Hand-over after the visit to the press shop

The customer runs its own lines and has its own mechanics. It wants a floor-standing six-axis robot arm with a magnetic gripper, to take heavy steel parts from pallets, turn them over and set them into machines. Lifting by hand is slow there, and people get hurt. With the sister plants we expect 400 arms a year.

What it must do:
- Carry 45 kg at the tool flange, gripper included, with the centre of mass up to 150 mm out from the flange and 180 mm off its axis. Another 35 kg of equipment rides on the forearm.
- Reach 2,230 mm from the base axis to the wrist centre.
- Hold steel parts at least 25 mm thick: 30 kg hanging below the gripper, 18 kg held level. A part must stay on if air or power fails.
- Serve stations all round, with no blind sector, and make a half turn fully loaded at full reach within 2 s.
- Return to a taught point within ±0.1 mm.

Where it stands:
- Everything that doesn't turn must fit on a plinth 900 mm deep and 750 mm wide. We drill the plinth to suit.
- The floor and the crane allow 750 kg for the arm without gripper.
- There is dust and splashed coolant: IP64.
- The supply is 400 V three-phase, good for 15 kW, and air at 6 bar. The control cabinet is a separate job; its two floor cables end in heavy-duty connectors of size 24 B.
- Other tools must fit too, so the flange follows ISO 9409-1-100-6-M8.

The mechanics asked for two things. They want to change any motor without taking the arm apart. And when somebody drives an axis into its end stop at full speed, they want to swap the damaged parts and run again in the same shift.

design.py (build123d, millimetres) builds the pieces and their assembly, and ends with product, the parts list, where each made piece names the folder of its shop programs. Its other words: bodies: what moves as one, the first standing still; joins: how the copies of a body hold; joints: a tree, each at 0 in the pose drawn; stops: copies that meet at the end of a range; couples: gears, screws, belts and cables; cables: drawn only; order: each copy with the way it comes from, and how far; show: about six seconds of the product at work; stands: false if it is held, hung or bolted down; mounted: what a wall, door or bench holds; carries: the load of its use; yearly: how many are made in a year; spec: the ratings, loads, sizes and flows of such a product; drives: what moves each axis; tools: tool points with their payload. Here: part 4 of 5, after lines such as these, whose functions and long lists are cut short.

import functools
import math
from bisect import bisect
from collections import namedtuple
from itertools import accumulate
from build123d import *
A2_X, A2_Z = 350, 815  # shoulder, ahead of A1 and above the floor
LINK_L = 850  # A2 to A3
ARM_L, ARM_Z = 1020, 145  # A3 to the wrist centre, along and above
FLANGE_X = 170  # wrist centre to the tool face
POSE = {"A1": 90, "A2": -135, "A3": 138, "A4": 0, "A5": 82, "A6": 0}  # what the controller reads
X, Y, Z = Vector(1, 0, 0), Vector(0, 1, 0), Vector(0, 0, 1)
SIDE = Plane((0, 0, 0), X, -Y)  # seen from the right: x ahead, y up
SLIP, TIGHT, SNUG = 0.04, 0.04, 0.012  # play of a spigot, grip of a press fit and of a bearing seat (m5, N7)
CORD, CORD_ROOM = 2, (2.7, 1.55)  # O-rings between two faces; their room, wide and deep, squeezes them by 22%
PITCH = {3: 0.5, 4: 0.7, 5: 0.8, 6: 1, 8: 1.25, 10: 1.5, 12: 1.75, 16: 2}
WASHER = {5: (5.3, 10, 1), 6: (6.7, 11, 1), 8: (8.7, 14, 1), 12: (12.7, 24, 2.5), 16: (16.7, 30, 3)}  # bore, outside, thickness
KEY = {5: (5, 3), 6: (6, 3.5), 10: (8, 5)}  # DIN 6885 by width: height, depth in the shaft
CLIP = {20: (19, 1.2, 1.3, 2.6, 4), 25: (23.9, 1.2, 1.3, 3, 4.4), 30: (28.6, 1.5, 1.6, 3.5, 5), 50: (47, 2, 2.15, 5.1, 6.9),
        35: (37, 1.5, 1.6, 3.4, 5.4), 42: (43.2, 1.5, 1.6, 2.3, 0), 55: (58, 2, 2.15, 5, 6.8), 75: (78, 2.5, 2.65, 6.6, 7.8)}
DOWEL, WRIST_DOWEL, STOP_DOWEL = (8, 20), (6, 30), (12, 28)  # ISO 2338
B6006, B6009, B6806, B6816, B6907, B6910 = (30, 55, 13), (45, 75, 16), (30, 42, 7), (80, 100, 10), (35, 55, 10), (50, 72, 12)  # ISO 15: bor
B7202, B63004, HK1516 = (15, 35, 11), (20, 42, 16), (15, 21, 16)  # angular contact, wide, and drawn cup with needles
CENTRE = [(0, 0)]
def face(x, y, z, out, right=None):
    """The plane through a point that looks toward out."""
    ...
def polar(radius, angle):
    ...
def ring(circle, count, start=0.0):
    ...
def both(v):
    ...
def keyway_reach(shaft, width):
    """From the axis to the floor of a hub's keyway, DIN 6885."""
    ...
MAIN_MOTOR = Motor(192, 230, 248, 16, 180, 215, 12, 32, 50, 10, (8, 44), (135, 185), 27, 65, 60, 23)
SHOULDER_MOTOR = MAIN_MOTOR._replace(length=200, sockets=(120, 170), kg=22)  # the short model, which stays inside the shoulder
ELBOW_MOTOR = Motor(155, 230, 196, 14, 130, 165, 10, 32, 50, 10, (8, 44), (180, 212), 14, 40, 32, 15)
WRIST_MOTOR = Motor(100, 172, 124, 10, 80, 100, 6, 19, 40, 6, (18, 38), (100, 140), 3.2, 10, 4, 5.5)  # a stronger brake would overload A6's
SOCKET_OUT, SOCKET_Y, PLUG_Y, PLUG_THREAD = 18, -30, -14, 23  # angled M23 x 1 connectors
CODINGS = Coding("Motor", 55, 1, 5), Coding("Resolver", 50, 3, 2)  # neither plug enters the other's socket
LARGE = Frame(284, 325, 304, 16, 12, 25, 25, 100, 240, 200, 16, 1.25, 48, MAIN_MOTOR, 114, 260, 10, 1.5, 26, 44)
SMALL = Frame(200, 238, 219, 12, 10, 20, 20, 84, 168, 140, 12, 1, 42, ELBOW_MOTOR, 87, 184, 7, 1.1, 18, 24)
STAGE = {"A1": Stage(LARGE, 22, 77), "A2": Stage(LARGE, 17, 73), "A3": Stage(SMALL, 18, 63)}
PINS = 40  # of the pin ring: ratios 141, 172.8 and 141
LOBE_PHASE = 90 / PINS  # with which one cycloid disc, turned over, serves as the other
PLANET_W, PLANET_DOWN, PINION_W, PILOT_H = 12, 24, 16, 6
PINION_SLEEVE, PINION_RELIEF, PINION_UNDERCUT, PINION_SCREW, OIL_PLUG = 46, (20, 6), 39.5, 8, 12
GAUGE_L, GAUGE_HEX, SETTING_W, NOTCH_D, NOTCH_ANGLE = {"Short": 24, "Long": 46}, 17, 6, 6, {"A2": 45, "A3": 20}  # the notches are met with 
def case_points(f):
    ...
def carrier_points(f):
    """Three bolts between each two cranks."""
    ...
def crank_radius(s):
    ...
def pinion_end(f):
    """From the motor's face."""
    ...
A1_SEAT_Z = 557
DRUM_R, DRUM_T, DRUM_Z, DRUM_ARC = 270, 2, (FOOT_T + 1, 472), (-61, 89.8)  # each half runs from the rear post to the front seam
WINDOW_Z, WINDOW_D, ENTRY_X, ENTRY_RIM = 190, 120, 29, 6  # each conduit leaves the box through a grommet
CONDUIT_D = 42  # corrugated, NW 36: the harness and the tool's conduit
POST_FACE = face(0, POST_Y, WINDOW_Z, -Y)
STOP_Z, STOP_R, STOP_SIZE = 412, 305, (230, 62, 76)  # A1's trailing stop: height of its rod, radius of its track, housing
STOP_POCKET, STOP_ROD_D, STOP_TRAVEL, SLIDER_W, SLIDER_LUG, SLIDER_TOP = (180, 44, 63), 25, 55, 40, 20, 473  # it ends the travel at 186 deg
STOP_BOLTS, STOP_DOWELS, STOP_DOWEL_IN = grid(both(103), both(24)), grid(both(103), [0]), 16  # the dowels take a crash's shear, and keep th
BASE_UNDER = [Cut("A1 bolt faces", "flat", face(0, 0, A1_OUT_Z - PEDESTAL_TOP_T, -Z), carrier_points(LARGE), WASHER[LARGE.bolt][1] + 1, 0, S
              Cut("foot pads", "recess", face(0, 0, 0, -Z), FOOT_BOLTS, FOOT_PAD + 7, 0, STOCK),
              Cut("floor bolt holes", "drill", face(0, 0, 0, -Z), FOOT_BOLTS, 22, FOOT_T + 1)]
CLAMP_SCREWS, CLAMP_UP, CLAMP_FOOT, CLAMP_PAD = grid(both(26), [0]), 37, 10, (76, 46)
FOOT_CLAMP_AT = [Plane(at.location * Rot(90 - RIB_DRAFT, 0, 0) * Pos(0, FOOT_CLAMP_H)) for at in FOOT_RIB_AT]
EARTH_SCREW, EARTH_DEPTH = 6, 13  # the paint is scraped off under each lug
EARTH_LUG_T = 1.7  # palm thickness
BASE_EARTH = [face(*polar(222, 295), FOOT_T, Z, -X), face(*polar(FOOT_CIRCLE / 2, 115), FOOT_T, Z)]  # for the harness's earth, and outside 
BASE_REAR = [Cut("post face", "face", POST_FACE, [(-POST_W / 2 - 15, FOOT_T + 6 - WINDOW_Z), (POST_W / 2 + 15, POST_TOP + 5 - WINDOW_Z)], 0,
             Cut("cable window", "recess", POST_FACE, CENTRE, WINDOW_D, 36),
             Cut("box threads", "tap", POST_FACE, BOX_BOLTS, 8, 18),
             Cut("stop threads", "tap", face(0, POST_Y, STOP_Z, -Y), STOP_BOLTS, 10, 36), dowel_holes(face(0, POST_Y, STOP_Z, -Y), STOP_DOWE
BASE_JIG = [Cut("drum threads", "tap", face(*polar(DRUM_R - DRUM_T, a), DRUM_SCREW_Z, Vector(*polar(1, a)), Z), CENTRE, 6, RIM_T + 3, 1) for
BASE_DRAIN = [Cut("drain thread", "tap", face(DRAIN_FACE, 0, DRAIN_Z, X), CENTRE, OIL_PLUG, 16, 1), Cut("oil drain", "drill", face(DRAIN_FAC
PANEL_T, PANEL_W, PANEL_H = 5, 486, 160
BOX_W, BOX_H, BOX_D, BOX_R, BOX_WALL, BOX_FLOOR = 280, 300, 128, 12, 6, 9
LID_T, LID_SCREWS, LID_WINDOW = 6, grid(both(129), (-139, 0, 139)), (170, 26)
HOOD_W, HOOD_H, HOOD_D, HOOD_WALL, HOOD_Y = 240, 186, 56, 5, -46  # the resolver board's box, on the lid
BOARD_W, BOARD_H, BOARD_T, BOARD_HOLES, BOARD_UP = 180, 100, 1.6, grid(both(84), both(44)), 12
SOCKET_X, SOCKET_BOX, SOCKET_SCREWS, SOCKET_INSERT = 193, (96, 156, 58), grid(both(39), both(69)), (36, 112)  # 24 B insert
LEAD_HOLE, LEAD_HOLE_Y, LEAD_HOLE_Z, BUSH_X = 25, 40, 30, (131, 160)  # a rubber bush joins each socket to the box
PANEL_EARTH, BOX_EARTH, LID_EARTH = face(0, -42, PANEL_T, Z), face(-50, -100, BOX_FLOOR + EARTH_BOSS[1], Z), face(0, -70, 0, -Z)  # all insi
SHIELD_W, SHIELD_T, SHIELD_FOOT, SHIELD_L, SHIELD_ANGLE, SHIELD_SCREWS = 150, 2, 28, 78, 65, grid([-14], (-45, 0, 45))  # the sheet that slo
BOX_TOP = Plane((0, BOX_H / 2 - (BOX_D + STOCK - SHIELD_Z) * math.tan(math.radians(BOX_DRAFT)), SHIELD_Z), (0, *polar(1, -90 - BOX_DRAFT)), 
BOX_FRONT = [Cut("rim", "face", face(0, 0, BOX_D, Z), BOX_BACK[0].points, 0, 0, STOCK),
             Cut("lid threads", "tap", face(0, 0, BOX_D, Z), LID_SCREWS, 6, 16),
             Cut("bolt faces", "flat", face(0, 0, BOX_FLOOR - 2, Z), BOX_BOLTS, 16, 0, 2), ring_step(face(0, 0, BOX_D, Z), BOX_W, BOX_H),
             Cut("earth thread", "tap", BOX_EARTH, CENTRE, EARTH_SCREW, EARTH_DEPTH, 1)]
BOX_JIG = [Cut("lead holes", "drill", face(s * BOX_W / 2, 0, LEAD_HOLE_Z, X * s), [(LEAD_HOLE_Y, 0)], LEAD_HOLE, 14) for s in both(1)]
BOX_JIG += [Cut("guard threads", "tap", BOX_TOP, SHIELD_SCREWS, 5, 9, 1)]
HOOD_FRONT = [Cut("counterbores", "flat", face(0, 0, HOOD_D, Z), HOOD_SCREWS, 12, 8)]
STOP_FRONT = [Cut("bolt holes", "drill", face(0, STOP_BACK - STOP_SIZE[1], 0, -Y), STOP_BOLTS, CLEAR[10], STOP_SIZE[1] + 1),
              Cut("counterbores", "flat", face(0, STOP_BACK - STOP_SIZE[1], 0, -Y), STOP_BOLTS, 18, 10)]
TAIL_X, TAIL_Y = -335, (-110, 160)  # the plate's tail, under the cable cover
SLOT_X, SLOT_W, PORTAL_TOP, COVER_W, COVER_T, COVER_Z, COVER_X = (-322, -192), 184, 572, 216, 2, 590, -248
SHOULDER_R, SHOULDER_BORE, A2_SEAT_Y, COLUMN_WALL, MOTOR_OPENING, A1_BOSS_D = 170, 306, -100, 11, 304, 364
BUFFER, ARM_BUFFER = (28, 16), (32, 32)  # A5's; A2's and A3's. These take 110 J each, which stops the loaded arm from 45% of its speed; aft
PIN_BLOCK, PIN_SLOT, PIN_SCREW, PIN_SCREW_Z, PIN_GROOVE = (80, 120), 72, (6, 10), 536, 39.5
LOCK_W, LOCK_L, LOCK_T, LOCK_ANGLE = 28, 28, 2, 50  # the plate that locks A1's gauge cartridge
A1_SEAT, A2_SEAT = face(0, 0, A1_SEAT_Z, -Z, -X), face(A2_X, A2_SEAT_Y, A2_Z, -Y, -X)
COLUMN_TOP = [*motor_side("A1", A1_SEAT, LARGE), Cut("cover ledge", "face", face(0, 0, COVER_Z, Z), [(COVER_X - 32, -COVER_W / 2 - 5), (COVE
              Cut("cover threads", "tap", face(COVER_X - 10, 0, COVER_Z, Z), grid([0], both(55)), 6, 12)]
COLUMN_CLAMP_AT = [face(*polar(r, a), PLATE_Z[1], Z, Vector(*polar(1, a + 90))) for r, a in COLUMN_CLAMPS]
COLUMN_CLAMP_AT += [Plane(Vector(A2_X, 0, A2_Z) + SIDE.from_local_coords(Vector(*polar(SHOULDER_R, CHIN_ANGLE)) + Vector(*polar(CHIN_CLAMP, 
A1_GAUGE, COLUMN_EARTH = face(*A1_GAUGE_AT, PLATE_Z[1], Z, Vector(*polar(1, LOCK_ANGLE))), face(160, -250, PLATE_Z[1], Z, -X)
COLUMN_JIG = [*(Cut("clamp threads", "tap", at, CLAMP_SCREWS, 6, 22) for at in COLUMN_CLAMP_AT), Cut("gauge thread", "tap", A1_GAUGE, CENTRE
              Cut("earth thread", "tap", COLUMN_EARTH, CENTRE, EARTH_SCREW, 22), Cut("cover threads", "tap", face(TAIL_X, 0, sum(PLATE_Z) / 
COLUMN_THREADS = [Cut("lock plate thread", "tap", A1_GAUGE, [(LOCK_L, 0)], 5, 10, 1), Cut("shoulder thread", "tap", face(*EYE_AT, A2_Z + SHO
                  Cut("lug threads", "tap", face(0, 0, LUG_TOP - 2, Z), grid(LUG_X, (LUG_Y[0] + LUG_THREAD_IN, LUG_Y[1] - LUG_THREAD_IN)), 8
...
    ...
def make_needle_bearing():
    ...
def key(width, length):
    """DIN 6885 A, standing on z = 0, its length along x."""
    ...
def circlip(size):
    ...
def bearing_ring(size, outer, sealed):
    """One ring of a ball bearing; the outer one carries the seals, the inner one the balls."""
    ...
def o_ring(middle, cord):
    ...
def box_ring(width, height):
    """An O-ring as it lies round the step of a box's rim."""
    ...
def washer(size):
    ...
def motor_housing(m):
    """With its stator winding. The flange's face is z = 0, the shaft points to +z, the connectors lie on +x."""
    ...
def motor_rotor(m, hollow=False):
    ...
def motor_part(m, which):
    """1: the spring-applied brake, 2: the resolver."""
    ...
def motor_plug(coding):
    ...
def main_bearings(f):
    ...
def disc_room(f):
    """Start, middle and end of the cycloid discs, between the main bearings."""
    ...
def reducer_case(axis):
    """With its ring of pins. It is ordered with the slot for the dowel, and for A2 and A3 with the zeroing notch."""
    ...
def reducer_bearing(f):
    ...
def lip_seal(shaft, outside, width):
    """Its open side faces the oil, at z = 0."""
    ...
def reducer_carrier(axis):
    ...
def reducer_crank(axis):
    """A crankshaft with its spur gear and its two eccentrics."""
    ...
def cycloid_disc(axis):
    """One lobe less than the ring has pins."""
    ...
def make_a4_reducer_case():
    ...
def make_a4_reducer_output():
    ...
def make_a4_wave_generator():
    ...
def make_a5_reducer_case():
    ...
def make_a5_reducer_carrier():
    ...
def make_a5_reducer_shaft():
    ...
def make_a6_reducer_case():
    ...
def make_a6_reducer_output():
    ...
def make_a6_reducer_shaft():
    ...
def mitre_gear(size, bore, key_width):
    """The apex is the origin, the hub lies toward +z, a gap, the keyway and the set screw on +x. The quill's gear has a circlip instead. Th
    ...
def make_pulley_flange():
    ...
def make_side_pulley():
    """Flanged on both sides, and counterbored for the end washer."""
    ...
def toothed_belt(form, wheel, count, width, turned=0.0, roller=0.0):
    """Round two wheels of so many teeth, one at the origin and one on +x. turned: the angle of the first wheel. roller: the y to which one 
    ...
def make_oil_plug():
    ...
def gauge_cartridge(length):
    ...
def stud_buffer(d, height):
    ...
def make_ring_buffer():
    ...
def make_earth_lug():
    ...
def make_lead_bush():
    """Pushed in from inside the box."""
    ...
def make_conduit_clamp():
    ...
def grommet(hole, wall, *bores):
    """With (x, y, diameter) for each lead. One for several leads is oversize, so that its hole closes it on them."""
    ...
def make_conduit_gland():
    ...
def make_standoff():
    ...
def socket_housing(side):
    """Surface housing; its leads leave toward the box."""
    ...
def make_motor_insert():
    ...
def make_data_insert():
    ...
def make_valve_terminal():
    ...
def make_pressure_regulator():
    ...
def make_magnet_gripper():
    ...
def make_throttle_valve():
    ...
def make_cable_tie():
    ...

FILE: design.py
@functools.cache
def dowel(d, length):
    with BuildPart() as pin:
        disc(d, 0, length)
        chamfer(pin.edges().filter_by(GeomType.CIRCLE), 0.1 * d)
    return pin.part


# ================================================================ where things stand
WORLD, FLIP = Location(), Rot(180, 0, 0)
LINK = Pos(A2_X, 0, A2_Z) * Rot(0, POSE["A2"], 0)
LINK_AT = LINK * SIDE.location
ARM = LINK * Pos(LINK_L, 0, 0) * Rot(0, POSE["A3"], 0)
FORK = ARM * Pos(ARM_L, 0, ARM_Z) * Rot(POSE["A4"], 0, 0)
SWING = FORK * Rot(0, POSE["A5"], 0)
ALONG = face(0, 0, 0, X).location
LINE = ARM * Pos(0, 0, ARM_Z) * ALONG  # z along the forearm
TOOL = SWING * face(FLANGE_X, 0, 0, X, Z).location * Rot(0, 0, POSE["A6"])
LEFT, RIGHT = (FORK * face(0, 0, 0, Y * s).location for s in (1, -1))


def up(z):
    return Pos(0, 0, z)


def spin(angle):
    return Rot(0, 0, angle)


CASE = {"A1": A1_SEAT.location, "A2": A2_SEAT.location, "A3": ARM * A3_SEAT.location}
CARRIER = {"A1": face(0, 0, A1_SEAT_Z, -Z).location, "A2": LINK * face(0, A2_SEAT_Y, 0, -Y).location, "A3": LINK * face(LINK_L, A3_SEAT_Y, 0, -Y, -X).location}
FRAME = {a: s.frame for a, s in STAGE.items()}
MOTOR = {a: CASE[a] * up(-FRAME[a].motor_at) for a in STAGE} | {a: ARM * face(MOTOR_FACE, y, z, X, Y if a == "A5" else Z).location for a, (y, z) in WRIST_MOTOR_AT.items()}
MODEL = {"A1": MAIN_MOTOR, "A2": SHOULDER_MOTOR, "A3": ELBOW_MOTOR} | {a: WRIST_MOTOR for a in SHAFTS}
BELT_ANGLE = {"A4": BELT_LEAN - 180, "A5": -BELT_LEAN}
SHAFT = {"A4": LINE * spin(BELT_ANGLE["A4"] + BELT_LEAN), "A5": LINE, "A6": LINE}
BELT = {a: LINE * up(PULLEY_X[a] + PULLEY_FACE / 2) * spin(BELT_ANGLE[a]) for a in BELT_ANGLE}
CRANK_ANGLE = {a: PINS * ((CARRIER[a].inverse() * CASE[a]).orientation.Z - LOBE_PHASE) % 360 for a in STAGE}  # in the carrier
ROTOR = {a: CARRIER[a] * up(-FRAME[a].motor_at) * spin(-CRANK_ANGLE[a] * s.planet / s.pinion) for a, s in STAGE.items()} | {"A6": LINE * up(MOTOR_FACE)}
ROTOR |= {a: LINE * up(MOTOR_FACE) * spin(BELT_ANGLE[a]) * Pos(BELT_C, 0) * spin(BELT_LEAN + 180 / PULLEY_TEETH) for a in BELT_ANGLE}
CRANKS = {a: [CARRIER[a] * Pos(x, y) * spin(CRANK_ANGLE[a]) for x, y in ring(2 * crank_radius(s), 3)] for a, s in STAGE.items()}
DISCS = {a: [CARRIER[a] * Pos(*polar(f.throw, CRANK_ANGLE[a]), disc_room(f)[0] + 0.3), CARRIER[a] * Pos(*polar(-f.throw, CRANK_ANGLE[a]), disc_room(f)[2] - 0.3) * FLIP] for a, f in FRAME.items()}
PLUGS = {a: [MOTOR[a] * face(m.square / 2 + SOCKET_OUT, PLUG_Y, -z, Y).location for z in m.sockets] for a, m in MODEL.items()}
A4_AT, A6_AT, MITRES = LINE * up(A4_SEAT_X), SWING * ALONG, FORK * Pos(APEX, 0, 0)
A4_HUB_AT = SHAFT["A4"] * up(A4_SEAT_X + A4_INPUT_Z)
A6_SHAFT_AT = A6_AT * spin(-POSE["A5"])
CROSS = [LEFT * Pos(APEX, 0), RIGHT * Pos(APEX, 0), RIGHT]
IDLERS = [side * Pos(*IDLER_AT) for side in (LEFT, RIGHT)]
SIDE_PULLEYS = [at * up(SIDE_Z) for at in (*CROSS, LEFT)]
END_SCREWS = [*(at * up(GEAR_FLOOR - END_WASHER[1]) * FLIP for at in CROSS), *(at * up(SIDE_W) for at in SIDE_PULLEYS)]
NEEDLES = [LINE * at.location * up(-NEEDLE_IN - HK1516[2]) for at in A5_ENDS]
PIN_SCREW_AT = face(STOP_R + PIN_GROOVE / 2 + PIN_SCREW[1], 0, PIN_SCREW_Z, X).location
RIMS = [SHAFT[a] * up(PULLEY_X[a]) * at for a in BELT for at in (FLIP, up(PULLEY_FACE))]
SET_SCREW_AT = SHAFT["A5"] * up(PULLEY_X["A5"]) * A5_PULLEY_JIG[0].at.location * up(keyway_reach(SHAFTS["A5"].d, SHAFTS["A5"].key) - 0.3 + SET_SCREW[1] - PULLEY_OD / 2)
KEY_TOP = keyway_reach(15, 5) - 0.3
SMALL_GEARS = [*CROSS[1:], A6_SHAFT_AT, MITRES * ALONG]
SHORT_SET_SCREWS = [*(at * face(KEY_TOP + SHORT_SET_SCREW[1], 0, MITRE_SET[size][1], X).location for at, size in zip((CROSS[0], *SMALL_GEARS), (MITRE_LARGE, *[MITRE_SMALL] * 4))),
                    SHAFT["A4"] * up(PULLEY_X["A4"]) * A4_PULLEY_JIG[0].at.location * up((SHAFTS["A4"].d + SNUG - A4_HUB_D) / 2 + SHORT_SET_SCREW[1])]
QUILL_AT, THROAT_AT = FORK * ALONG, FORK * face(THROAT, 0, 0, -X).location
PANEL = POST_FACE.location
BOX = PANEL * up(PANEL_T)
LID = BOX * up(BOX_D)
HOOD = LID * Pos(0, HOOD_Y, LID_T)
SOCKETS = [BOX * Pos(-SOCKET_X, 0) * spin(180), BOX * Pos(SOCKET_X, 0)]
STOP = Pos(0, -STOP_R, STOP_Z)
DECK, BACK = ARM * up(DECK_Z), ARM * face(ARM_REAR, 0, 0, -X, -Y).location
PORTS = [ARM * PORT_FACE.location, *(BACK * Pos(x, y, BACK_T) for x, y in BELT_PORTS)]
CLAMPS = {"base": [at.location for at in FOOT_CLAMP_AT], "column": [at.location for at in COLUMN_CLAMP_AT],
          "link arm": [LINK_AT * at.location for at in LINK_CLAMP_AT + HUB_CLAMP_AT], "forearm": [DECK * DECK_JIG[0].at.location]}
ARM_BUFFERS = [LINK_AT * at.location for at in A2_BUFFER_AT + A3_BUFFER_AT]
BUFFERS = [THROAT_AT * THROAT_OUTER[1].at.location * Pos(x, y) for x, y in THROAT_OUTER[1].points]
EARTHS = [*(at.location for at in (*BASE_EARTH, COLUMN_EARTH)), LINK_AT * LINK_EARTH.location, BACK * Pos(*BACK_EARTH, BACK_T) * spin(180),
          PANEL * PANEL_EARTH.location * spin(180), BOX * BOX_EARTH.location * spin(90), LID * LID_EARTH.location * spin(180)]
BUSHES = [BOX * face(s * BUSH_X[0], LEAD_HOLE_Y, LEAD_HOLE_Z, X * s).location for s in both(1)]
ENTRIES = [BOX * Pos(x, 0) for x in both(ENTRY_X)]
GAUGES = [A1_GAUGE.location, *(LINK_AT * at.location for at in LINK_GAUGE_AT)]
GROMMET_AT, ELBOW_GROMMET = [BACK * Pos(x, y, BACK_T) for x, y in GROMMETS], ARM * LEAD_FACE.location
STANDOFFS = [HOOD * Pos(x, y) for x, y in BOARD_HOLES]
GLAND = ARM * SLEEVE_FACE.offset(SLEEVE_OUT + A3_SEAT_Y).location
DRAIN_PLUGS = [BASE_DRAIN[0].at.location, *(at * c.at.offset(-1).location for at, cuts in ((FORK, FORK_OIL), (SWING, SWING_OIL)) for c in cuts if c.kind == "tap")]  # for the oil of A1 and of both mitre rooms
TIES = [Plane(at, z_dir=along).location for at, along in (((312, -95, 1160), (4, 1, -7)), ((579, -42, 1127), (4, 1, 4)))]  # on the hoses' loop
# Name: size, and for each copy its place, the piece that it is pressed into and that one's body
DOWELS = {
    "Dowel": (DOWEL, [(TOOL * Pos(*TOOL_PIN[0], -FLANGE_CUTS[3].depth), "Tool flange-1", "flange"),
                      *((CASE[a] * Pos(f.circle / 2, 0, -DOWEL[1] / 2), f"{b.title()}-1", b) for (a, f), b in zip(FRAME.items(), ("column", "column", "forearm"))),
                      (LINE * Pos(*JOINT_DOWEL[0], ARM_FRONT - PILOT_H - DOWEL[1] / 2), "Forearm-1", "forearm")]),
    "Wrist dowel": (WRIST_DOWEL, [(LINE * Pos(*WRIST_PIN[0], WRIST_X - WRIST_DOWEL[1] / 2), "Extension-1", "forearm"), (A4_AT * Pos(*A4_PIN[0], -A4_PIN_IN), "Input housing-1", "forearm")]),
    "Stop dowel": (STOP_DOWEL, [(BASE_REAR[-1].at.location * Pos(x, y, -STOP_DOWEL_IN), "Base frame-1", "base") for x, y in STOP_DOWELS]),
}


def on(frame, c, lift=0.0):
    """A place over each hole of a cut."""
    return [frame * c.at.location * Pos(x, y, lift) for x, y in c.points]


def over(frame, points, z, flip=False):
    return [frame * Pos(x, y, z) * (FLIP if flip else WORLD) for x, y in points]


def motor_screws(*axes):
    return [p for a in axes for p in over(MOTOR[a], ring(MODEL[a].circle, 4, 45), -MODEL[a].flange, True)]


def key_place(shaft, d, width, span):
    return shaft * face(d / 2 - KEY[width][1], 0, sum(span) / 2, X, Z).location


def clamp_screws(owner):
    return [p for at in CLAMPS[owner] for p in over(at, CLAMP_SCREWS, CLAMP_FOOT)]


OIL_PLUGS = [p for a, f in FRAME.items() for p in over(MOTOR[a], ring(2 * f.plug_r, 2, 90), 0, True)]

# Name: thread, length, body, places. All are of class 12.9 and set with thread locker, which also seals the threads that open into oil; the locker is not drawn
SCREWS = {
    "Drum screw": (6, 16, "base", [p for c in BASE_JIG for p in on(WORLD, c, DRUM_T)]),
    "Foot clamp screw": (6, 20, "base", clamp_screws("base")),
    "Earth screw": (EARTH_SCREW, 12, None, [at * up(EARTH_LUG_T) for at in EARTHS]),
    "Box screw": (8, 25, "base", on(BOX, BOX_FRONT[2])),
    "Guard screw": (5, 8, "base", on(BOX, BOX_JIG[-1], SHIELD_T)),
    "Lid screw": (6, 16, "base", over(LID, LID_SCREWS, LID_T)),
    "Board screw": (3, 6, "base", over(HOOD, BOARD_HOLES, BOARD_UP + BOARD_T)),
    "Board box screw": (6, 55, "base", on(HOOD, HOOD_FRONT[0], -HOOD_FRONT[0].depth)),
    "Socket screw": (5, 45, "base", [p for at in SOCKETS for p in over(at, SOCKET_SCREWS, SOCKET_BOX[2] - 18)]),
    "Stop screw": (10, 70, "base", on(STOP, STOP_FRONT[1], -STOP_FRONT[1].depth)),
    "A1 carrier screw": (16, 55, "base", on(WORLD, BASE_UNDER[0])),
    "A1 case screw": (12, 50, "column", over(CASE["A1"], case_points(LARGE), LARGE.flange_t)),
    "A2 case screw": (12, 50, "column", over(CASE["A2"], case_points(LARGE), LARGE.flange_t)),
    "Main motor screw": (12, 35, "column", motor_screws("A1", "A2")),
    "Lock plate screw": (5, 8, "column", on(WORLD, COLUMN_THREADS[0], LOCK_T)),
    "Cable cover screw": (6, 12, "column", on(WORLD, COLUMN_TOP[-1], COVER_T) + on(WORLD, COLUMN_JIG[-1], COVER_T)),
    "Column clamp screw": (6, 20, "column", clamp_screws("column")),
    "A2 carrier screw": (16, 55, "link arm", on(LINK_AT, LINK_OUTER[0])),
    "A3 carrier screw": (12, 40, "link arm", on(LINK_AT, LINK_OUTER[1])),
    "Link clamp screw": (6, 20, "link arm", clamp_screws("link arm")),
    "A3 case screw": (10, 45, "forearm", over(CASE["A3"], case_points(SMALL), SMALL.flange_t)),
    "Elbow motor screw": (10, 30, "forearm", motor_screws("A3")),
    "Motor plate screw": (6, 20, "forearm", on(BACK, BACK_CUTS[3], -BACK_CUTS[3].depth)),
    "Port screw": (4, 12, "forearm", [p for at in PORTS for p in on(at, PORT_COVER_CUTS[1], -PORT_COVER_CUTS[1].depth)]),
    "Belt motor screw": (5, 20, "forearm", motor_screws("A4", "A5")),
    "A6 motor screw": (6, 20, "forearm", motor_screws("A6")),
    "Valve plate screw": (8, 20, "forearm", over(DECK, DECK_BOLTS, DECK_T)),
    "Valve plate clamp screw": (6, 16, "forearm", clamp_screws("forearm")),
    "Valve screw": (5, 25, "forearm", [p for c in DECK_JIG[1:] for p in on(DECK, c, 20)]),
    "Extension screw": (10, 45, "forearm", on(LINE * up(ARM_FRONT), EXTENSION_FRONT[1])),
    "Wrist screw": (6, 50, "forearm", on(LINE * up(WRIST_X), INPUT_FRONT[2])),
    "A4 case screw": (6, 40, "forearm", over(A4_AT, A4_CASE_POINTS, A4_FLANGE_T + GUARD_SEAT)),
    "Hub screw": (4, 35, "A4 shaft", on(A4_HUB_AT, A4_HUB_CUTS[0])),
    "Fork screw": (6, 25, "fork", on(FORK, FORK_FRONT[3]._replace(points=A4_OUT_POINTS))),
    "Throat screw": (6, 16, "fork", on(THROAT_AT, THROAT_OUTER[0], -THROAT_OUTER[0].depth)),
    "Cartridge screw": (4, 10, "fork", [p for at in CROSS[:2] for p in on(at, CARTRIDGE_CUTS[1], -CARTRIDGE_CUTS[1].depth)]),
    "A5 case screw": (5, 16, "fork", over(LEFT, A5_CASE_POINTS, CHEEK[1] + A5_FLANGE_T)),

    "Idler screw": (5, 35, "fork", [p for at in IDLERS for p in on(at, IDLER_CUTS[0], -IDLER_CUTS[0].depth)]),
    "Side cover screw": (5, 25, "fork", [p for side in (LEFT, RIGHT) for p in over(side, COVER_SCREWS, COVER_SEAT)]),
    "Nose screw": (4, 35, "fork", [p for side in (LEFT, RIGHT) for p in on(side, COVER_OVER[3])]),
    "A5 carrier screw": (8, 50, "swing", over(LEFT * spin(POSE["A5"]), A5_OUT_POINTS, A5_TOP - 9)),
    "Trunnion screw": (6, 25, "swing", on(RIGHT * spin(-POSE["A5"]), TRUNNION_CUTS[1], -TRUNNION_CUTS[1].depth)),
    "A6 case screw": (5, 20, "swing", over(A6_AT, A6_CASE_POINTS, A6_SEAT_X + A6_FLANGE_T)),
    "Flange screw": (8, 20, "flange", on(TOOL, FLANGE_CUTS[1], -FLANGE_CUTS[1].depth)),
    "Gripper screw": (8, 25, "flange", over(TOOL, TOOL_POINTS, TOOL_PLATE_T)),
    "Magnet screw": (8, 16, "flange", on(TOOL, TOOL_JIG[0])),
    "Main pinion screw": (PINION_SCREW, 100, None, [ROTOR[a] * up(pinion_end(LARGE)) for a in ("A1", "A2")]),
    "Elbow pinion screw": (PINION_SCREW, 80, "A3 rotor", [ROTOR["A3"] * up(pinion_end(SMALL))]),
    "Pulley screw": (PINION_SCREW, 35, None, [ROTOR[a] * up(MOTOR_PULLEY_L) for a in BELT]),
}
# These have a washer under each head, which is put on the screw first. The wide ones spread a carrier screw's preload on the casting; all but the belt motors' seal the hole.
WASHED = ("Box screw", "Lid screw", "Board box screw", "A1 carrier screw", "A2 carrier screw", "A3 carrier screw", "Belt motor screw")
WASHERS = {d: [(name, k) for name in WASHED if SCREWS[name][0] == d for k in range(len(SCREWS[name][3]))] for d in WASHER}
# Name: width, length, and for each copy its body and place
KEYS = {f"{a} {end} key": (s.key, s.key_at[1] - s.key_at[0], [(f"{a} shaft", key_place(SHAFT[a], s.d, s.key, s.key_at))]) for (a, s), end in zip(SHAFTS.items(), ("rear", "rear", "front"))}
KEYED = list(zip(("A5 cross shaft", "A6 cross shaft", "A6 bend shaft", "A6 input"), (*CROSS, A6_SHAFT_AT)))
KEYS |= {name: (5, span[1] - span[0], [(b, key_place(at, 15, 5, span)) for b, at in shafts]) for name, span, shafts in zip(("Mitre key", "Pulley key"), CROSS_KEYS, (KEYED, KEYED[:3]))}
KEYS["Quill key"] = (6, QUILL_KEY[1] - QUILL_KEY[0], [("A5 shaft", key_place(QUILL_AT, 30, 6, QUILL_KEY))])
# Name: size, and for each copy its place, its shaft and that one's body, its housing and that one's body
BEARINGS = {
    "7202": (B7202, [(at * up(z), f"Cross shaft-{k + 1}", b, housing, hb) for k, (at, b, housing, hb) in enumerate(zip(CROSS, ("A5 cross shaft", "A6 cross shaft", "A6 bend shaft"), ("Cartridge-1", "Cartridge-2", "Trunnion-1"), ("fork", "fork", "swing"))) for z in SIDE_BEARINGS]),
    "63004": (B63004, [(at * up(IDLER_Z), f"Idler pin-{k + 1}", "fork", None, f"A{k + 5} idler") for k, at in enumerate(IDLERS)]),  # the belt runs on the outer ring
    "6006": (B6006, [(LINE * up(A5_BEARING_X), "A5 shaft-1", "A5 shaft", "A4 pulley-1", "A4 shaft")]),
    "6006 open": (B6006, [(QUILL_AT * up(QUILL_SHOULDER), "Quill-1", "A5 shaft", "Fork-1", "fork")]),
    "6009": (B6009, [(LINE * up(A4_BEARING_X), "A4 shaft-1", "A4 shaft", "Forearm-1", "forearm")]),
    "6806": (B6806, [*((QUILL_AT * up(FAR_BEARING + k * B6806[2]), "Small mitre gear-4", "A6 shaft", "Throat cover-1", "fork") for k in (0, 1)), (LINE * up(STEADY_X), "A5 shaft-1", "A5 shaft", "Extension shaft-1", "A4 shaft")]),
    "6816": (B6816, [(RIGHT * up(TRUNNION_BEARING), "Trunnion-1", "swing", "Fork-1", "fork")]),
    "6907": (B6907, [(QUILL_AT * up(QUILL_REAR_BEARING), "Quill-1", "A5 shaft", "Fork-1", "fork")]),
    "6910": (B6910, [(LINE * up(NOSE_BEARING_X), "Extension shaft-1", "A4 shaft", "Extension-1", "forearm")]),
}
IN_OIL = ("7202", "6006 open", "6907")  # these have no seals
FACE_RING, BODY_RING = (lambda f: f.carrier - 7.1), (lambda f: f.body - 1.5)  # middle diameters of the 2.5 mm O-rings


def screws(name):
    d, length, _, places = SCREWS[name]
    return [p * up(WASHER[d][2] if name in WASHED else 0) * screw(d, length) for p in places]


def washers(d):
    return [SCREWS[name][3][k] * washer(d) for name, k in WASHERS[d]]


def face_ring(at, spigot):
    """An O-ring in its room under the face at."""
    return at * up(-CORD_ROOM[1] / 2) * o_ring(spigot + CORD, CORD)


def keys(name):
    width, length, places = KEYS[name]
    return [p * key(width, length) for _, p in places]


def dowels(name):
    size, places = DOWELS[name]
    return [p[0] * dowel(*size) for p in places]


def rings(name, outer):
    size, places = BEARINGS[name]
    return [p[0] * bearing_ring(size, outer, name not in IN_OIL) for p in places]


if __name__ == "__main__":
    assembly = Compound(children=[
        WORLD * make_base_frame(),  # Base frame-1
        *[up(sum(DRUM_Z) / 2) * spin(t) * make_drum_half() for t in (0, 180 - sum(DRUM_ARC))],  # Drum half
        PANEL * make_connector_panel(),  # Connector panel-1
        BOX * make_junction_box(),  # Junction box-1
        BOX * BOX_TOP.location * make_stop_guard(),  # Stop guard-1
        LID * make_box_lid(),  # Box lid-1
        HOOD * make_board_box(),  # Board box-1
        HOOD * up(BOARD_UP) * make_resolver_board(),  # Resolver board-1
        *[p * make_standoff() for p in STANDOFFS],  # Standoff
        SOCKETS[0] * socket_housing(-1),  # Motor socket housing-1
        SOCKETS[1] * socket_housing(1),  # Data socket housing-1
        SOCKETS[0] * make_motor_insert(),  # Motor socket insert-1
        SOCKETS[1] * make_data_insert(),  # Data socket insert-1
        *[p * make_lead_bush() for p in BUSHES],  # Lead bush
        *[p * grommet(CONDUIT_D + ENTRY_RIM, PANEL_T, (0, 0, CONDUIT_D)) for p in ENTRIES],  # Conduit grommet
        face_ring(BOX * FLIP, WINDOW_D + 2 * (CORD_ROOM[0] - CORD)),  # Window O-ring-1
        LID * up(-CORD_ROOM[1] / 2) * box_ring(BOX_W, BOX_H),  # Lid O-ring-1
        HOOD * up(CORD_ROOM[1] / 2) * box_ring(HOOD_W, HOOD_H),  # Board box O-ring-1
        *[p * make_earth_lug() for p in EARTHS],  # Earth lug
        *[p * set_screw(OIL_PLUG, OIL_PLUG) for p in DRAIN_PLUGS],  # Drain plug
        STOP * make_stop_housing(),  # Stop housing-1
        STOP * make_stop_slider(),  # Stop slider-1
        STOP * ALONG * make_stop_rod(),  # Stop rod-1
        *[STOP * face(s * STOP_SIZE[0] / 2, 0, 0, X * s, Z).location * circlip(25) for s in both(1)],  # Circlip 25
        *[STOP * face(s * STOP_POCKET[0] / 2, 0, 0, X * -s).location * make_ring_buffer() for s in both(1)],  # Ring buffer
        WORLD * make_column(),  # Column-1
        Pos(STOP_R, 0) * make_stop_pin(),  # Stop pin-1
        PIN_SCREW_AT * set_screw(*PIN_SCREW),  # Stop pin screw-1
        GAUGES[0] * make_gauge_lock_plate(),  # Gauge lock plate-1
        Pos(TAIL_X, 0, COVER_Z) * make_cable_cover(),  # Cable cover-1
        LINK_AT * make_link_arm(),  # Link arm-1
        ARM * make_forearm(),  # Forearm-1
        LINE * make_guard_tube(),  # Guard tube-1
        CASE["A1"] * reducer_case("A1"),  # A1 reducer case-1
        CARRIER["A1"] * reducer_carrier("A1"),  # A1 reducer carrier-1
        *[p * reducer_crank("A1") for p in CRANKS["A1"]],  # A1 reducer crankshaft
        *[p * cycloid_disc("A1") for p in DISCS["A1"]],  # A1 reducer cycloid disc
        *[CASE["A1"] * up(z) * reducer_bearing(FRAME["A1"]) for z in main_bearings(FRAME["A1"])],  # A1 reducer main bearing
        CASE["A1"] * up(FRAME["A1"].face - 20) * lip_seal(FRAME["A1"].carrier, FRAME["A1"].carrier + 20, 10),  # A1 reducer seal-1
        CASE["A1"] * up(-12.35) * o_ring(BODY_RING(FRAME["A1"]), 2.5),  # A1 case O-ring-1
        CARRIER["A1"] * up(FRAME["A1"].face - 0.75) * o_ring(FACE_RING(FRAME["A1"]), 2.5),  # A1 carrier O-ring-1
        ROTOR["A1"] * make_a1_pinion(),  # A1 pinion-1
        CASE["A2"] * reducer_case("A2"),  # A2 reducer case-1
        CARRIER["A2"] * reducer_carrier("A2"),  # A2 reducer carrier-1
        *[p * reducer_crank("A2") for p in CRANKS["A2"]],  # A2 reducer crankshaft
        *[p * cycloid_disc("A2") for p in DISCS["A2"]],  # A2 reducer cycloid disc
        *[CASE["A2"] * up(z) * reducer_bearing(FRAME["A2"]) for z in main_bearings(FRAME["A2"])],  # A2 reducer main bearing
        CASE["A2"] * up(FRAME["A2"].face - 20) * lip_seal(FRAME["A2"].carrier, FRAME["A2"].carrier + 20, 10),  # A2 reducer seal-1
        CASE["A2"] * up(-12.35) * o_ring(BODY_RING(FRAME["A2"]), 2.5),  # A2 case O-ring-1
        CARRIER["A2"] * up(FRAME["A2"].face - 0.75) * o_ring(FACE_RING(FRAME["A2"]), 2.5),  # A2 carrier O-ring-1
        ROTOR["A2"] * make_a2_pinion(),  # A2 pinion-1
        CASE["A3"] * reducer_case("A3"),  # A3 reducer case-1
        CARRIER["A3"] * reducer_carrier("A3"),  # A3 reducer carrier-1
        *[p * reducer_crank("A3") for p in CRANKS["A3"]],  # A3 reducer crankshaft
        *[p * cycloid_disc("A3") for p in DISCS["A3"]],  # A3 reducer cycloid disc
        *[CASE["A3"] * up(z) * reducer_bearing(FRAME["A3"]) for z in main_bearings(FRAME["A3"])],  # A3 reducer main bearing
        CASE["A3"] * up(FRAME["A3"].face - 20) * lip_seal(FRAME["A3"].carrier, FRAME["A3"].carrier + 20, 10),  # A3 reducer seal-1
        CASE["A3"] * up(-12.35) * o_ring(BODY_RING(FRAME["A3"]), 2.5),  # A3 case O-ring-1
        CARRIER["A3"] * up(FRAME["A3"].face - 0.75) * o_ring(FACE_RING(FRAME["A3"]), 2.5),  # A3 carrier O-ring-1
        ROTOR["A3"] * make_a3_pinion(),  # A3 pinion-1
        MOTOR["A1"] * motor_housing(MAIN_MOTOR),  # Main motor stator-1
        ROTOR["A1"] * motor_rotor(MAIN_MOTOR),  # Main motor rotor-1
        MOTOR["A1"] * motor_part(MAIN_MOTOR, 1),  # Main motor brake-1
        MOTOR["A1"] * motor_part(MAIN_MOTOR, 2),  # Main motor resolver-1
        MOTOR["A2"] * motor_housing(SHOULDER_MOTOR),  # Shoulder motor stator-1
        ROTOR["A2"] * motor_rotor(SHOULDER_MOTOR),  # Shoulder motor rotor-1
        MOTOR["A2"] * motor_part(SHOULDER_MOTOR, 1),  # Shoulder motor brake-1
        MOTOR["A2"] * motor_part(SHOULDER_MOTOR, 2),  # Shoulder motor resolver-1
        MOTOR["A3"] * motor_housing(ELBOW_MOTOR),  # Elbow motor stator-1
        ROTOR["A3"] * motor_rotor(ELBOW_MOTOR),  # Elbow motor rotor-1
        MOTOR["A3"] * motor_part(ELBOW_MOTOR, 1),  # Elbow motor brake-1
        MOTOR["A3"] * motor_part(ELBOW_MOTOR, 2),  # Elbow motor resolver-1
        *[face_ring(MOTOR[a] * FLIP, MAIN_MOTOR.spigot) for a in ("A1", "A2")],  # Main motor O-ring
        face_ring(MOTOR["A3"] * FLIP, ELBOW_MOTOR.spigot),  # Elbow motor O-ring-1
        *[MOTOR[a] * motor_housing(WRIST_MOTOR) for a in ("A4", "A5")],  # Wrist motor stator
        *[ROTOR[a] * motor_rotor(WRIST_MOTOR) for a in ("A4", "A5")],  # Wrist motor rotor
        *[MOTOR[a] * motor_part(WRIST_MOTOR, 1) for a in ("A4", "A5")],  # Wrist motor brake
        *[MOTOR[a] * motor_part(WRIST_MOTOR, 2) for a in ("A4", "A5")],  # Wrist motor resolver
        *[MOTOR[a] * motor_housing(WRIST_MOTOR) for a in ["A6"]],  # Hollow-shaft motor stator
        *[ROTOR[a] * motor_rotor(WRIST_MOTOR, True) for a in ["A6"]],  # Hollow-shaft motor rotor
        *[MOTOR[a] * motor_part(WRIST_MOTOR, 1) for a in ["A6"]],  # Hollow-shaft motor brake
        *[MOTOR[a] * motor_part(WRIST_MOTOR, 2) for a in ["A6"]],  # Hollow-shaft motor resolver
        *[PLUGS[a][0] * motor_plug(CODINGS[0]) for a in POSE],  # Motor plug
        *[PLUGS[a][1] * motor_plug(CODINGS[1]) for a in POSE],  # Resolver plug
        *[p * make_oil_plug() for p in OIL_PLUGS],  # Oil plug
        *[p * gauge_cartridge(GAUGE_L["Long"]) for p in GAUGES[::2]],  # Long gauge cartridge
        GAUGES[1] * gauge_cartridge(GAUGE_L["Short"]),  # Short gauge cartridge-1
        *[p * stud_buffer(*ARM_BUFFER) for p in ARM_BUFFERS],  # Arm buffer
        *[p * stud_buffer(*BUFFER) for p in BUFFERS],  # Stop buffer
        *[p * make_conduit_clamp() for places in CLAMPS.values() for p in places],  # Conduit clamp
        *[p * make_cable_tie() for p in TIES],  # Cable tie
        BACK * make_motor_plate(),  # Motor plate-1
        GROMMET_AT[0] * grommet(GROMMET_D, BACK_T, *GROMMET_BORES[0]),  # Left grommet-1
        GROMMET_AT[1] * grommet(GROMMET_D, BACK_T, *GROMMET_BORES[1]),  # Right grommet-1
        ELBOW_GROMMET * grommet(ARM_LEFT[-1].d, ARM_WALL, *ELBOW_BORES),  # Elbow grommet-1
        *[p * make_port_cover() for p in PORTS],  # Port cover
        *[face_ring(p, PORT_D) for p in PORTS],  # Port O-ring
        ARM * SLEEVE_FACE.location * make_stop_sleeve(),  # Stop sleeve-1
        GLAND * make_conduit_gland(),  # Conduit gland-1
        DECK * make_valve_plate(),  # Valve plate-1
        DECK * Pos(*VALVE_AT, DECK_T) * make_valve_terminal(),  # Valve terminal-1
        DECK * Pos(*REGULATOR_AT, DECK_T) * make_pressure_regulator(),  # Pressure regulator-1
        SHAFT["A4"] * make_a4_shaft(),  # A4 shaft-1
        SHAFT["A5"] * make_a5_shaft(),  # A5 shaft-1
        SHAFT["A6"] * make_a6_shaft(),  # A6 shaft-1
        *[p * make_needle_bearing() for p in NEEDLES],  # Needle bearing
        SHAFT["A4"] * up(SHOULDER_X["A4"]) * shim(*SUPPORT_RING["A4"]),  # A4 support ring-1
        SHAFT["A4"] * up(PULLEY_X["A4"]) * make_a4_pulley(),  # A4 pulley-1
        SHAFT["A5"] * up(PULLEY_X["A5"]) * make_a5_pulley(),  # A5 pulley-1
        *[p * make_pulley_flange() for p in RIMS],  # Pulley flange
        *[ROTOR[a] * make_motor_pulley() for a in BELT],  # Motor pulley
        *[p * toothed_belt(T5, PULLEY_TEETH, BELT_TEETH, BELT_W, BELT_LEAN) for p in BELT.values()],  # Toothed belt
        LINE * up(A4_BEARING_X - CLIP[75][1]) * circlip(75),  # Circlip 75-1
        LINE * up(ARM_FRONT) * make_extension(),  # Extension-1
        SHAFT["A4"] * make_extension_shaft(),  # Extension shaft-1
        SHAFT["A4"] * up(NOSE_BEARING_X + B6910[2]) * circlip(50),  # Circlip 50-1
        LINE * up(WRIST_X) * make_input_housing(),  # Input housing-1
        A4_AT * make_a4_reducer_case(),  # A4 reducer case-1
        A4_AT * make_a4_reducer_output(),  # A4 reducer output-1
        SHAFT["A4"] * up(A4_SEAT_X) * make_a4_wave_generator(),  # A4 wave generator-1
        A4_HUB_AT * make_a4_hub(),  # A4 hub-1
        A4_AT * up(A4_FLANGE_T) * make_seal_ring(),  # Seal ring-1
        A4_AT * up(A4_FLANGE_T + GUARD_L - SEAL[2]) * lip_seal(*SEAL),  # Shaft seal-1
        FORK * make_fork(),  # Fork-1
        QUILL_AT * up(FORK_REAR + 0.5) * make_wear_sleeve(),  # Wear sleeve-1
        QUILL_AT * make_quill(),  # Quill-1
        QUILL_AT * up(FORK_REAR - 4 + QUILL_SEAL[2]) * FLIP * lip_seal(QUILL_TRACK, *QUILL_SEAL[1:]),  # Quill seal-1
        QUILL_AT * up(BAR_SEAL_X) * FLIP * lip_seal(BAR_SEAL[0], BAR_SEAL[1] + TIGHT, BAR_SEAL[2]),  # A6 shaft seal-1
        *[QUILL_AT * up(z) * shim(45, B6006[1]) for z in (QUILL_BEARING, QUILL_SHOULDER - SHIM)],  # Quill shim
        QUILL_AT * up(QUILL_SHOULDER - SHIM - CLIP[55][1]) * circlip(55),  # Circlip 55-1
        LINE * up(A5_BEARING_X - CLIP[55][1]) * circlip(55),  # Circlip 55-2
        QUILL_AT * up(QUILL_CLIP) * circlip(30),  # Circlip 30-1
        LINE * up(SHOULDER_X["A5"]) * shim(*SUPPORT_RING["A5"]),  # A5 support ring-1
        THROAT_AT * up(THROAT_CLIP) * circlip(42),  # Circlip 42-1
        LINE * up(STEADY_X - CLIP[42][1]) * circlip(42),  # Circlip 42-2
        *[QUILL_AT * up(z) * shim(36, B6806[1]) for z in (FAR_BEARING + 2 * B6806[2], FAR_BEARING - SHIM)],  # Throat shim
        face_ring(THROAT_AT * FLIP, THROAT_PILOT),  # Throat O-ring-1
        THROAT_AT * make_throat_cover(),  # Throat cover-1
        MITRES * face(0, 0, 0, -X).location * mitre_gear(MITRE_LARGE, 30, 6),  # Quill mitre gear-1
        CROSS[0] * mitre_gear(MITRE_LARGE, 15, 5),  # Large mitre gear-1
        *[p * mitre_gear(MITRE_SMALL, 15, 5) for p in SMALL_GEARS],  # Small mitre gear
        *[p * up(MITRE_BACK) * shim(15, 21) for p in (*CROSS, A6_SHAFT_AT)],  # Gear shim
        *[p * make_cartridge() for p in CROSS[:2]],  # Cartridge
        *[p * make_cross_shaft() for p in CROSS],  # Cross shaft
        *[p * up(SIDE_BEARINGS[0] - CLIP[35][1]) * circlip(35) for p in CROSS],  # Circlip 35
        *[p * up(CARTRIDGE_TOP - CROSS_SEAL[2]) * lip_seal(*CROSS_SEAL) for p in CROSS],  # Cross shaft seal
        *[p * make_side_pulley() for p in SIDE_PULLEYS],  # Side pulley
        *[p * up(SIDE_Z + SIDE_W / 2) * toothed_belt(AT5, SIDE_TEETH, SIDE_BELT_TEETH, SIDE_BELT_W, roller=IDLER_AT[1] + B63004[1] / 2) for p in CROSS[:2]],  # Side belt

        *[p * make_end_washer() for p in END_SCREWS],  # End washer
        *[p * make_end_screw() for p in END_SCREWS],  # End screw
        *[p * make_idler_pin() for p in IDLERS],  # Idler pin
        *[p * up(IDLER_Z - CLIP[20][1]) * circlip(20) for p in IDLERS],  # Circlip 20
        *[p * up(CHEEK[1] + (GASKET_T - GASKET_SHEET) / 2) * make_cover_gasket() for p in (LEFT, RIGHT)],  # Cover gasket
        *[p * make_side_cover() for p in (LEFT, RIGHT)],  # Side cover
        LEFT * make_a5_reducer_case(),  # A5 reducer case-1
        LEFT * spin(POSE["A5"]) * make_a5_reducer_carrier(),  # A5 reducer carrier-1
        LEFT * make_a5_reducer_shaft(),  # A5 reducer shaft-1
        SWING * make_swing_housing(),  # Swing housing-1
        RIGHT * spin(-POSE["A5"]) * make_trunnion(),  # Trunnion-1
        A6_AT * make_a6_reducer_case(),  # A6 reducer case-1
        A6_AT * make_a6_reducer_output(),  # A6 reducer output-1
        A6_SHAFT_AT * make_a6_reducer_shaft(),  # A6 reducer shaft-1
        TOOL * make_tool_flange(),  # Tool flange-1
        *dowels("Dowel"),  # Dowel
        *dowels("Wrist dowel"),  # Wrist dowel
        *dowels("Stop dowel"),  # Stop dowel
        TOOL * make_gripper_plate(),  # Gripper plate-1
        TOOL * make_gripper_tube(),  # Gripper tube-1
        TOOL * make_magnet_gripper(),  # Magnet gripper-1
        TOOL * TOOL_JIG[2].at.location * grommet(TOOL_JIG[2].d, TOOL_WALL, (0, 0, 19)),  # Hose grommet-1
        TOOL * VALVE_SEAT.location * make_throttle_valve(),  # Throttle valve-1
        *rings("7202", False),  # Bearing 7202 inner ring
        *rings("7202", True),  # Bearing 7202 outer ring
        *rings("63004", False),  # Bearing 63004 inner ring
        *rings("63004", True),  # Bearing 63004 outer ring
        *rings("6006", False),  # Bearing 6006 inner ring
        *rings("6006", True),  # Bearing 6006 outer ring
        *rings("6006 open", False),  # Bearing 6006 open inner ring
        *rings("6006 open", True),  # Bearing 6006 open outer ring
        *rings("6009", False),  # Bearing 6009 inner ring
        *rings("6009", True),  # Bearing 6009 outer ring
        *rings("6806", False),  # Bearing 6806 inner ring
        *rings("6806", True),  # Bearing 6806 outer ring
        *rings("6816", False),  # Bearing 6816 inner ring
        *rings("6816", True),  # Bearing 6816 outer ring
        *rings("6907", False),  # Bearing 6907 inner ring
        *rings("6907", True),  # Bearing 6907 outer ring
        *rings("6910", False),  # Bearing 6910 inner ring
        *rings("6910", True),  # Bearing 6910 outer ring
        *keys("A4 rear key"),  # A4 rear key
        *keys("A5 rear key"),  # A5 rear key
        *keys("A6 front key"),  # A6 front key
        *keys("Mitre key"),  # Mitre key
        *keys("Pulley key"),  # Pulley key
        *keys("Quill key"),  # Quill key
        *screws("Drum screw"),  # Drum screw
        SET_SCREW_AT * set_screw(*SET_SCREW),  # Set screw-1
        *[p * set_screw(*SHORT_SET_SCREW) for p in SHORT_SET_SCREWS],  # Short set screw
        *washers(5),  # Washer M5
        *washers(6),  # Washer M6
        *washers(8),  # Washer M8
        *washers(12),  # Washer M12
        *washers(16),  # Washer M16
        *screws("Earth screw"),  # Earth screw
        *screws("Foot clamp screw"),  # Foot clamp screw
        *screws("Guard screw"),  # Guard screw
        *screws("Box screw"),  # Box screw
        *screws("Lid screw"),  # Lid screw
        *screws("Board screw"),  # Board screw
        *screws("Board box screw"),  # Board box screw
        *screws("Socket screw"),  # Socket screw
        *screws("Stop screw"),  # Stop screw
        *screws("A1 carrier screw"),  # A1 carrier screw
        *screws("A1 case screw"),  # A1 case screw
        *screws("A2 case screw"),  # A2 case screw
        *screws("Main motor screw"),  # Main motor screw
        *screws("Lock plate screw"),  # Lock plate screw
        *screws("Cable cover screw"),  # Cable cover screw
        *screws("Column clamp screw"),  # Column clamp screw
        *screws("A2 carrier screw"),  # A2 carrier screw
        *screws("A3 carrier screw"),  # A3 carrier screw
        *screws("Link clamp screw"),  # Link clamp screw
        *screws("A3 case screw"),  # A3 case screw
        *screws("Elbow motor screw"),  # Elbow motor screw
        *screws("Motor plate screw"),  # Motor plate screw
        *screws("Port screw"),  # Port screw
        *screws("Belt motor screw"),  # Belt motor screw
        *screws("A6 motor screw"),  # A6 motor screw
        *screws("Valve plate screw"),  # Valve plate screw
        *screws("Valve plate clamp screw"),  # Valve plate clamp screw
        *screws("Valve screw"),  # Valve screw
        *screws("Extension screw"),  # Extension screw
        *screws("Wrist screw"),  # Wrist screw
        *screws("A4 case screw"),  # A4 case screw
        *screws("Hub screw"),  # Hub screw
        *screws("Fork screw"),  # Fork screw
        *screws("Throat screw"),  # Throat screw
        *screws("Cartridge screw"),  # Cartridge screw
        *screws("A5 case screw"),  # A5 case screw
        *screws("Idler screw"),  # Idler screw
        *screws("Side cover screw"),  # Side cover screw
        *screws("Nose screw"),  # Nose screw
        *screws("A5 carrier screw"),  # A5 carrier screw
        *screws("Trunnion screw"),  # Trunnion screw
        *screws("A6 case screw"),  # A6 case screw
        *screws("Flange screw"),  # Flange screw
        *screws("Gripper screw"),  # Gripper screw
        *screws("Magnet screw"),  # Magnet screw
        *screws("Main pinion screw"),  # Main pinion screw
        *screws("Elbow pinion screw"),  # Elbow pinion screw
        *screws("Pulley screw"),  # Pulley screw
    ])


# ================================================================ product
def each(name, *numbers):
    return [f"{name}-{n}" for n in numbers]


def point(at, x=0.0, y=0.0, z=0.0):
    return [round(v, 4) for v in (at * Pos(x, y, z)).position]


def way(at, v=Z):
    return [round(c, 6) for c in (at * Pos(v)).position - at.position]


def thread(d, start, end, male=False, pitch=None):
    return {"male": male, "d": d, "pitch": pitch or PITCH[d], "from": list(start), "to": list(end)}


def tapped(points, d, start, end):
    return [thread(d, (x, y, start), (x, y, end)) for x, y in points]


def set_thread(radius, z):
    return [thread(SET_SCREW[0], (radius, 0, z), (KEY_TOP, 0, z))]


def made(name, material, finish):
    return {name: {"folder": name.lower().replace(" ", "_"), "material": material, "finish": finish}}


def bought(name, sold_as, material, finish, grams, **more):
    return {name: {"bought": sold_as, "material": material, "finish": finish, "grams": grams, **more}}


GREY, BLACK, FOOT_PAINT = "#9a9c9a paint", "#141416 paint", "#a85a28 paint"
RATIO = {a: 1 + PINS * s.planet / s.pinion for a, s in STAGE.items()} | {a: WRIST_RATIO for a in SHAFTS}
MOTOR_NAME = {"A1": ("Main", 1), "A2": ("Shoulder", 1), "A3": ("Elbow", 1), "A4": ("Wrist", 1), "A5": ("Wrist", 2), "A6": ("Hollow-shaft", 1)}
HOUSED = {"A1": ("column", "base"), "A2": ("column", "link arm"), "A3": ("forearm", "link arm")}  # the bodies of case and carrier

pieces = {}
for material, finish, names in (
        ("ductile iron", FOOT_PAINT, ["Base frame"]), ("ductile iron", GREY, ["Column"]),
        ("aluminium A356", GREY, ["Link arm", "Forearm", "Extension", "Fork", "Side cover", "Swing housing"]), ("aluminium A356", BLACK, ["Junction box", "Board box"]),
        ("steel DC01", BLACK, ["Drum half", "Stop guard"]), ("mild steel S235", BLACK, ["Connector panel", "Valve plate", "Stop housing"]), ("aluminium 5052-H32", BLACK, ["Box lid"]),
        ("stainless steel 304", "stainless steel", ["Cable cover", "Gauge lock plate"]), ("mild steel S235", GREY, ["Gripper plate", "Gripper tube"]), ("FR4", "green", ["Resolver board"]),
        ("aluminium 6061-T6", GREY, ["Motor plate", "Throat cover"]), ("aluminium 6061-T6", BLACK, ["Port cover"]), ("aluminium 6061-T6", "aluminium", ["Input housing", "Seal ring", "Cartridge", "Guard tube"]),
        ("aluminium 6061-T6", "grey anodised aluminium", ["Motor pulley"]),
        ("case-hardening steel 16MnCr5", "bright steel", ["A1 pinion", "A2 pinion", "A3 pinion"]),
        ("steel C45", "bright steel", ["A4 shaft", "A5 shaft", "A6 shaft", "Extension shaft", "Trunnion"]),
        ("steel C45", "blackened steel", ["A4 pulley", "A5 pulley", "A4 hub", "Stop slider", "Stop sleeve", "Stop pin"]),
        ("alloy steel 42CrMo4", "bright steel", ["Quill", "Cross shaft", "Idler pin", "Stop rod", "Wear sleeve"]),
        ("alloy steel 42CrMo4", "blackened steel", ["Tool flange"]), ("rubber NBR", "black rubber", ["Cover gasket"])):
    for name in names:
        pieces |= made(name, material, finish)
for a, s in STAGE.items():
    f, large = s.frame, s.frame is LARGE
    unit = f"cycloidal reducer {f.flange} mm, {RATIO[a]:.0f} to 1, {4900 if large else 1600} N m, for {a}"
    pieces |= bought(f"{a} reducer case", unit, "alloy steel", "blackened steel", 15000 if large else 6500)
    pieces |= bought(f"{a} reducer carrier", unit, "alloy steel", "grey steel", 17000 if large else 7000, threads=tapped(carrier_points(f), f.bolt, f.face, f.face - 2 * f.bolt))
    pieces |= bought(f"{a} reducer crankshaft", unit, "alloy steel", "bright steel", 1400 if large else 500) | bought(f"{a} reducer cycloid disc", unit, "bearing steel", "bright steel", 7000 if large else 2300)
    pieces |= bought(f"{a} reducer main bearing", unit, "bearing steel", "bright steel", 850 if large else 600) | bought(f"{a} reducer seal", unit, "rubber FKM", "brown rubber", 70)
    pieces |= bought(f"{a} case O-ring", f"O-ring {f.body - 4} x 2.5 NBR", "rubber NBR", "black rubber", 5) | bought(f"{a} carrier O-ring", f"O-ring {f.carrier - 10} x 2.5 NBR", "rubber NBR", "black rubber", 4)
for a in ("A1", "A2", "A3", "A4", "A6"):
    m, name = MODEL[a], MOTOR_NAME[a][0]
    unit = f"AC servo motor {m.square} x {m.length} mm, 400 V, {m.rated} N m at standstill, with shaft seal, resolver and 24 V holding brake of {m.brake} N m" + ", hollow shaft with involute spline" * (a == "A6")
    sockets = [thread(PLUG_THREAD, *((m.square / 2 + SOCKET_OUT, PLUG_Y + y, -z) for y in (0, 12)), True, 1) for z in m.sockets]
    pieces |= bought(f"{name} motor stator", unit, "aluminium", "#1c1c1e paint", round(660 * m.kg), threads=sockets)
    pieces |= bought(f"{name} motor rotor", unit, "steel", "bright steel", round(230 * m.kg), threads=[] if a == "A6" else tapped(CENTRE, PINION_SCREW, m.shaft_l, m.shaft_l - 18))
    pieces |= bought(f"{name} motor brake", unit, "steel", "zinc steel", round(100 * m.kg)) | bought(f"{name} motor resolver", unit, "copper", "copper", 120)
A4_UNIT, A5_UNIT, A6_UNIT = (f"{kind}, {WRIST_RATIO} to 1, {rating}" for kind, rating in (
    ("strain wave reducer, hollow unit 40", "206 N m, tilting moment 850 N m"), ("cycloidal reducer, flat unit 118 mm", "180 N m"), ("strain wave reducer, high-torque shaft unit 25", "82 N m, tilting moment 260 N m")))
MOTOR_SOCKET, DATA_SOCKET = (f"heavy-duty socket, surface housing size 24 B, with {insert}" for insert in ("30 contacts, 690 V 40 A", "two M23 signal connectors and an air coupling"))
pieces |= (
    bought("A4 reducer case", A4_UNIT, "alloy steel", "bright steel", 5200) | bought("A4 reducer output", A4_UNIT, "bearing steel", "bright steel", 1540, threads=tapped(A4_OUT_POINTS, 6, A4_OUT, A4_OUT - A4_OUT_THREAD))
    | bought("A4 wave generator", A4_UNIT, "alloy steel", "bright steel", 660, threads=tapped(A4_INPUT_POINTS, 4, A4_INPUT_Z, A4_INPUT_Z + A4_INPUT_THREAD))
    | bought("A5 reducer case", A5_UNIT, "alloy steel", "grey steel", 950) | bought("A5 reducer carrier", A5_UNIT, "alloy steel", "bright steel", 1350)
    | bought("A5 reducer shaft", A5_UNIT, "alloy steel", "bright steel", 140, threads=tapped(CENTRE, END_SCREW[0], CROSS_ENDS[1], CROSS_ENDS[1] - END_THREAD))
    | bought("A6 reducer case", A6_UNIT, "alloy steel", "blackened steel", 1500) | bought("A6 reducer shaft", A6_UNIT, "alloy steel", "bright steel", 220)
    | bought("A6 reducer output", A6_UNIT, "bearing steel", "bright steel", 750, threads=tapped(A6_OUT_POINTS, 8, A6_OUT_X, A6_OUT_X - 17))
    | bought("Quill mitre gear", "Zerol mitre gear m2.5, 25 teeth, hardened and ground, bore 30 with keyway", "alloy steel", "grey steel", 260)
    | bought("Large mitre gear", "Zerol mitre gear m2.5, 25 teeth, hardened and ground, bore 15 with keyway, counterbore and M5 hole", "alloy steel", "grey steel", 370, threads=set_thread(*MITRE_SET[MITRE_LARGE]))
    | bought("Small mitre gear", "Zerol mitre gear m1.5, 25 teeth, hardened and ground, bore 15 with keyway, counterbore and M5 hole", "alloy steel", "grey steel", 180, threads=set_thread(*MITRE_SET[MITRE_SMALL]))
    | bought("Gear shim", "shim rings 15 x 21, DIN 988, pack of 0.5", "steel", "bright steel", 0.7) | bought("Quill shim", "shim rings 45 x 55, DIN 988, pack of 0.5", "steel", "bright steel", 3)
    | bought("Throat shim", "shim rings 36 x 42 for bearing outer rings, pack of 0.5", "steel", "bright steel", 1.4)
    | bought("End washer", "countersunk shaft end washer 20 x 3 for M4", "steel", "blackened steel", 6.6) | {"End screw": {"bought": "ISO10642 M{}x{}".format(*END_SCREW)}}
    | bought("Needle bearing", "drawn cup needle bearing HK1516, 15 x 21 x 16, greased", "bearing steel", "bright steel", 15)
    | bought("Pulley flange", "press-on flange for timing pulleys, 75 x 62 x 1", "steel", "zinc steel", 11)
    | bought("Side pulley", "timing pulley AT5, 44 teeth, 16 mm belt, two flanges, hard anodised, bore 15 with keyway and counterbore", "aluminium 7075", "dark grey aluminium", 180)
    | bought("Side belt", "timing belt AT5, 16 wide, endless, 600 long, 120 teeth", "rubber", "black rubber", 33, flexible=True)
    | bought("Toothed belt", "timing belt T5, 16 wide, endless, 525 long, 105 teeth", "rubber", "black rubber", 21, flexible=True)
    | bought("Shaft seal", "rotary shaft seal 120 x 140 x 12, type A, FKM", "rubber FKM", "black rubber", 60)
    | bought("Motor plug", "circular power plug M23 x 1, 6 contacts, one key, 630 V 30 A", "zinc", "nickel", 110, threads=[thread(PLUG_THREAD, (0, 0, 0), (0, 0, 12), pitch=1)])
    | bought("Resolver plug", "circular signal plug M23 x 1, 12 contacts, screened, three keys, 160 V 7 A", "zinc", "nickel", 95, threads=[thread(PLUG_THREAD, (0, 0, 0), (0, 0, 12), pitch=1)])
    | bought("Oil plug", "magnetic oil plug M12 with captive seal, hexagon socket", "steel", "zinc steel", 16, threads=[thread(OIL_PLUG, (0, 0, 0), (0, 0, -OIL_PLUG), True)])
    | bought("Drain plug", "headless plug M12, coated with thread sealant, hexagon socket", "steel", "zinc steel", 8, threads=[thread(OIL_PLUG, (0, 0, 0), (0, 0, -OIL_PLUG), True)])
    | bought("Earth lug", "bare ring terminal 6 mm2, M6", "copper, tinned", "tin", 2.1)
    | bought("Stop buffer", "polyurethane buffer 28 x 16 with M8 stud", "rubber", "black rubber", 22, threads=[thread(8, (0, 0, 0), (0, 0, -12), True)])
    | bought("Arm buffer", "polyurethane buffer 32 x 32 with M8 stud", "rubber", "black rubber", 38, threads=[thread(8, (0, 0, 0), (0, 0, -12), True)])
    | bought("Ring buffer", "polyurethane spring 40 x 24.6 x 15", "rubber", "black rubber", 11)
    | bought("Conduit clamp", "conduit holder with locking rib, for corrugated conduit of 42 mm outside", "PA6", "black plastic", 80) | bought("Cable tie", "cable tie 4.8 x 200, nylon", "PA6", "black plastic", 1)
    | bought("Conduit grommet", f"slit rubber grommet for {CONDUIT_D} mm conduit and a {CONDUIT_D + ENTRY_RIM} mm hole", "rubber", "black rubber", 8)
    | bought("Left grommet", f"slit rubber grommet for three leads and a {GROMMET_D} mm hole", "rubber", "black rubber", 22) | bought("Right grommet", f"slit rubber grommet for four leads and a {GROMMET_D} mm hole", "rubber", "black rubber", 20)
    | bought("Elbow grommet", "slit rubber grommet for two leads and a 34 mm hole", "rubber", "black rubber", 16) | bought("Lead bush", "push-in rubber bush for a 25 mm hole, 29 long", "rubber", "black rubber", 7)
    | bought("Lid O-ring", "O-ring 345 x 2, soft silicone", "silicone", "black rubber", 4) | bought("Board box O-ring", "O-ring 250 x 2, soft silicone", "silicone", "black rubber", 3)
    | bought("Hose grommet", "rubber grommet for a 25 mm hole in 3 mm sheet", "rubber", "black rubber", 4)
    | bought("Standoff", "hexagon standoff M3 x 12 + 6, male and female", "brass", "nickel", 2.7, threads=[thread(3, (0, 0, 0), (0, 0, -6), True), thread(3, (0, 0, BOARD_UP), (0, 0, BOARD_UP - 6))])
    | bought("Motor socket housing", MOTOR_SOCKET, "aluminium", BLACK, 650) | bought("Motor socket insert", MOTOR_SOCKET, "PC", "light grey plastic", 130)
    | bought("Data socket housing", DATA_SOCKET, "aluminium", BLACK, 650) | bought("Data socket insert", DATA_SOCKET, "zinc", "nickel", 220)
    | bought("Conduit gland", "push-in gland for corrugated conduit of 42 mm outside", "PA6", "black plastic", 35)
    | bought("Valve terminal", "valve terminal, five 5/2 single-solenoid valves with spring return, 24 V 5 W", "aluminium", "dark grey plastic", 750)
    | bought("Pressure regulator", "pressure regulator G1/4 with gauge, 10 bar", "aluminium", "dark grey paint", 420)
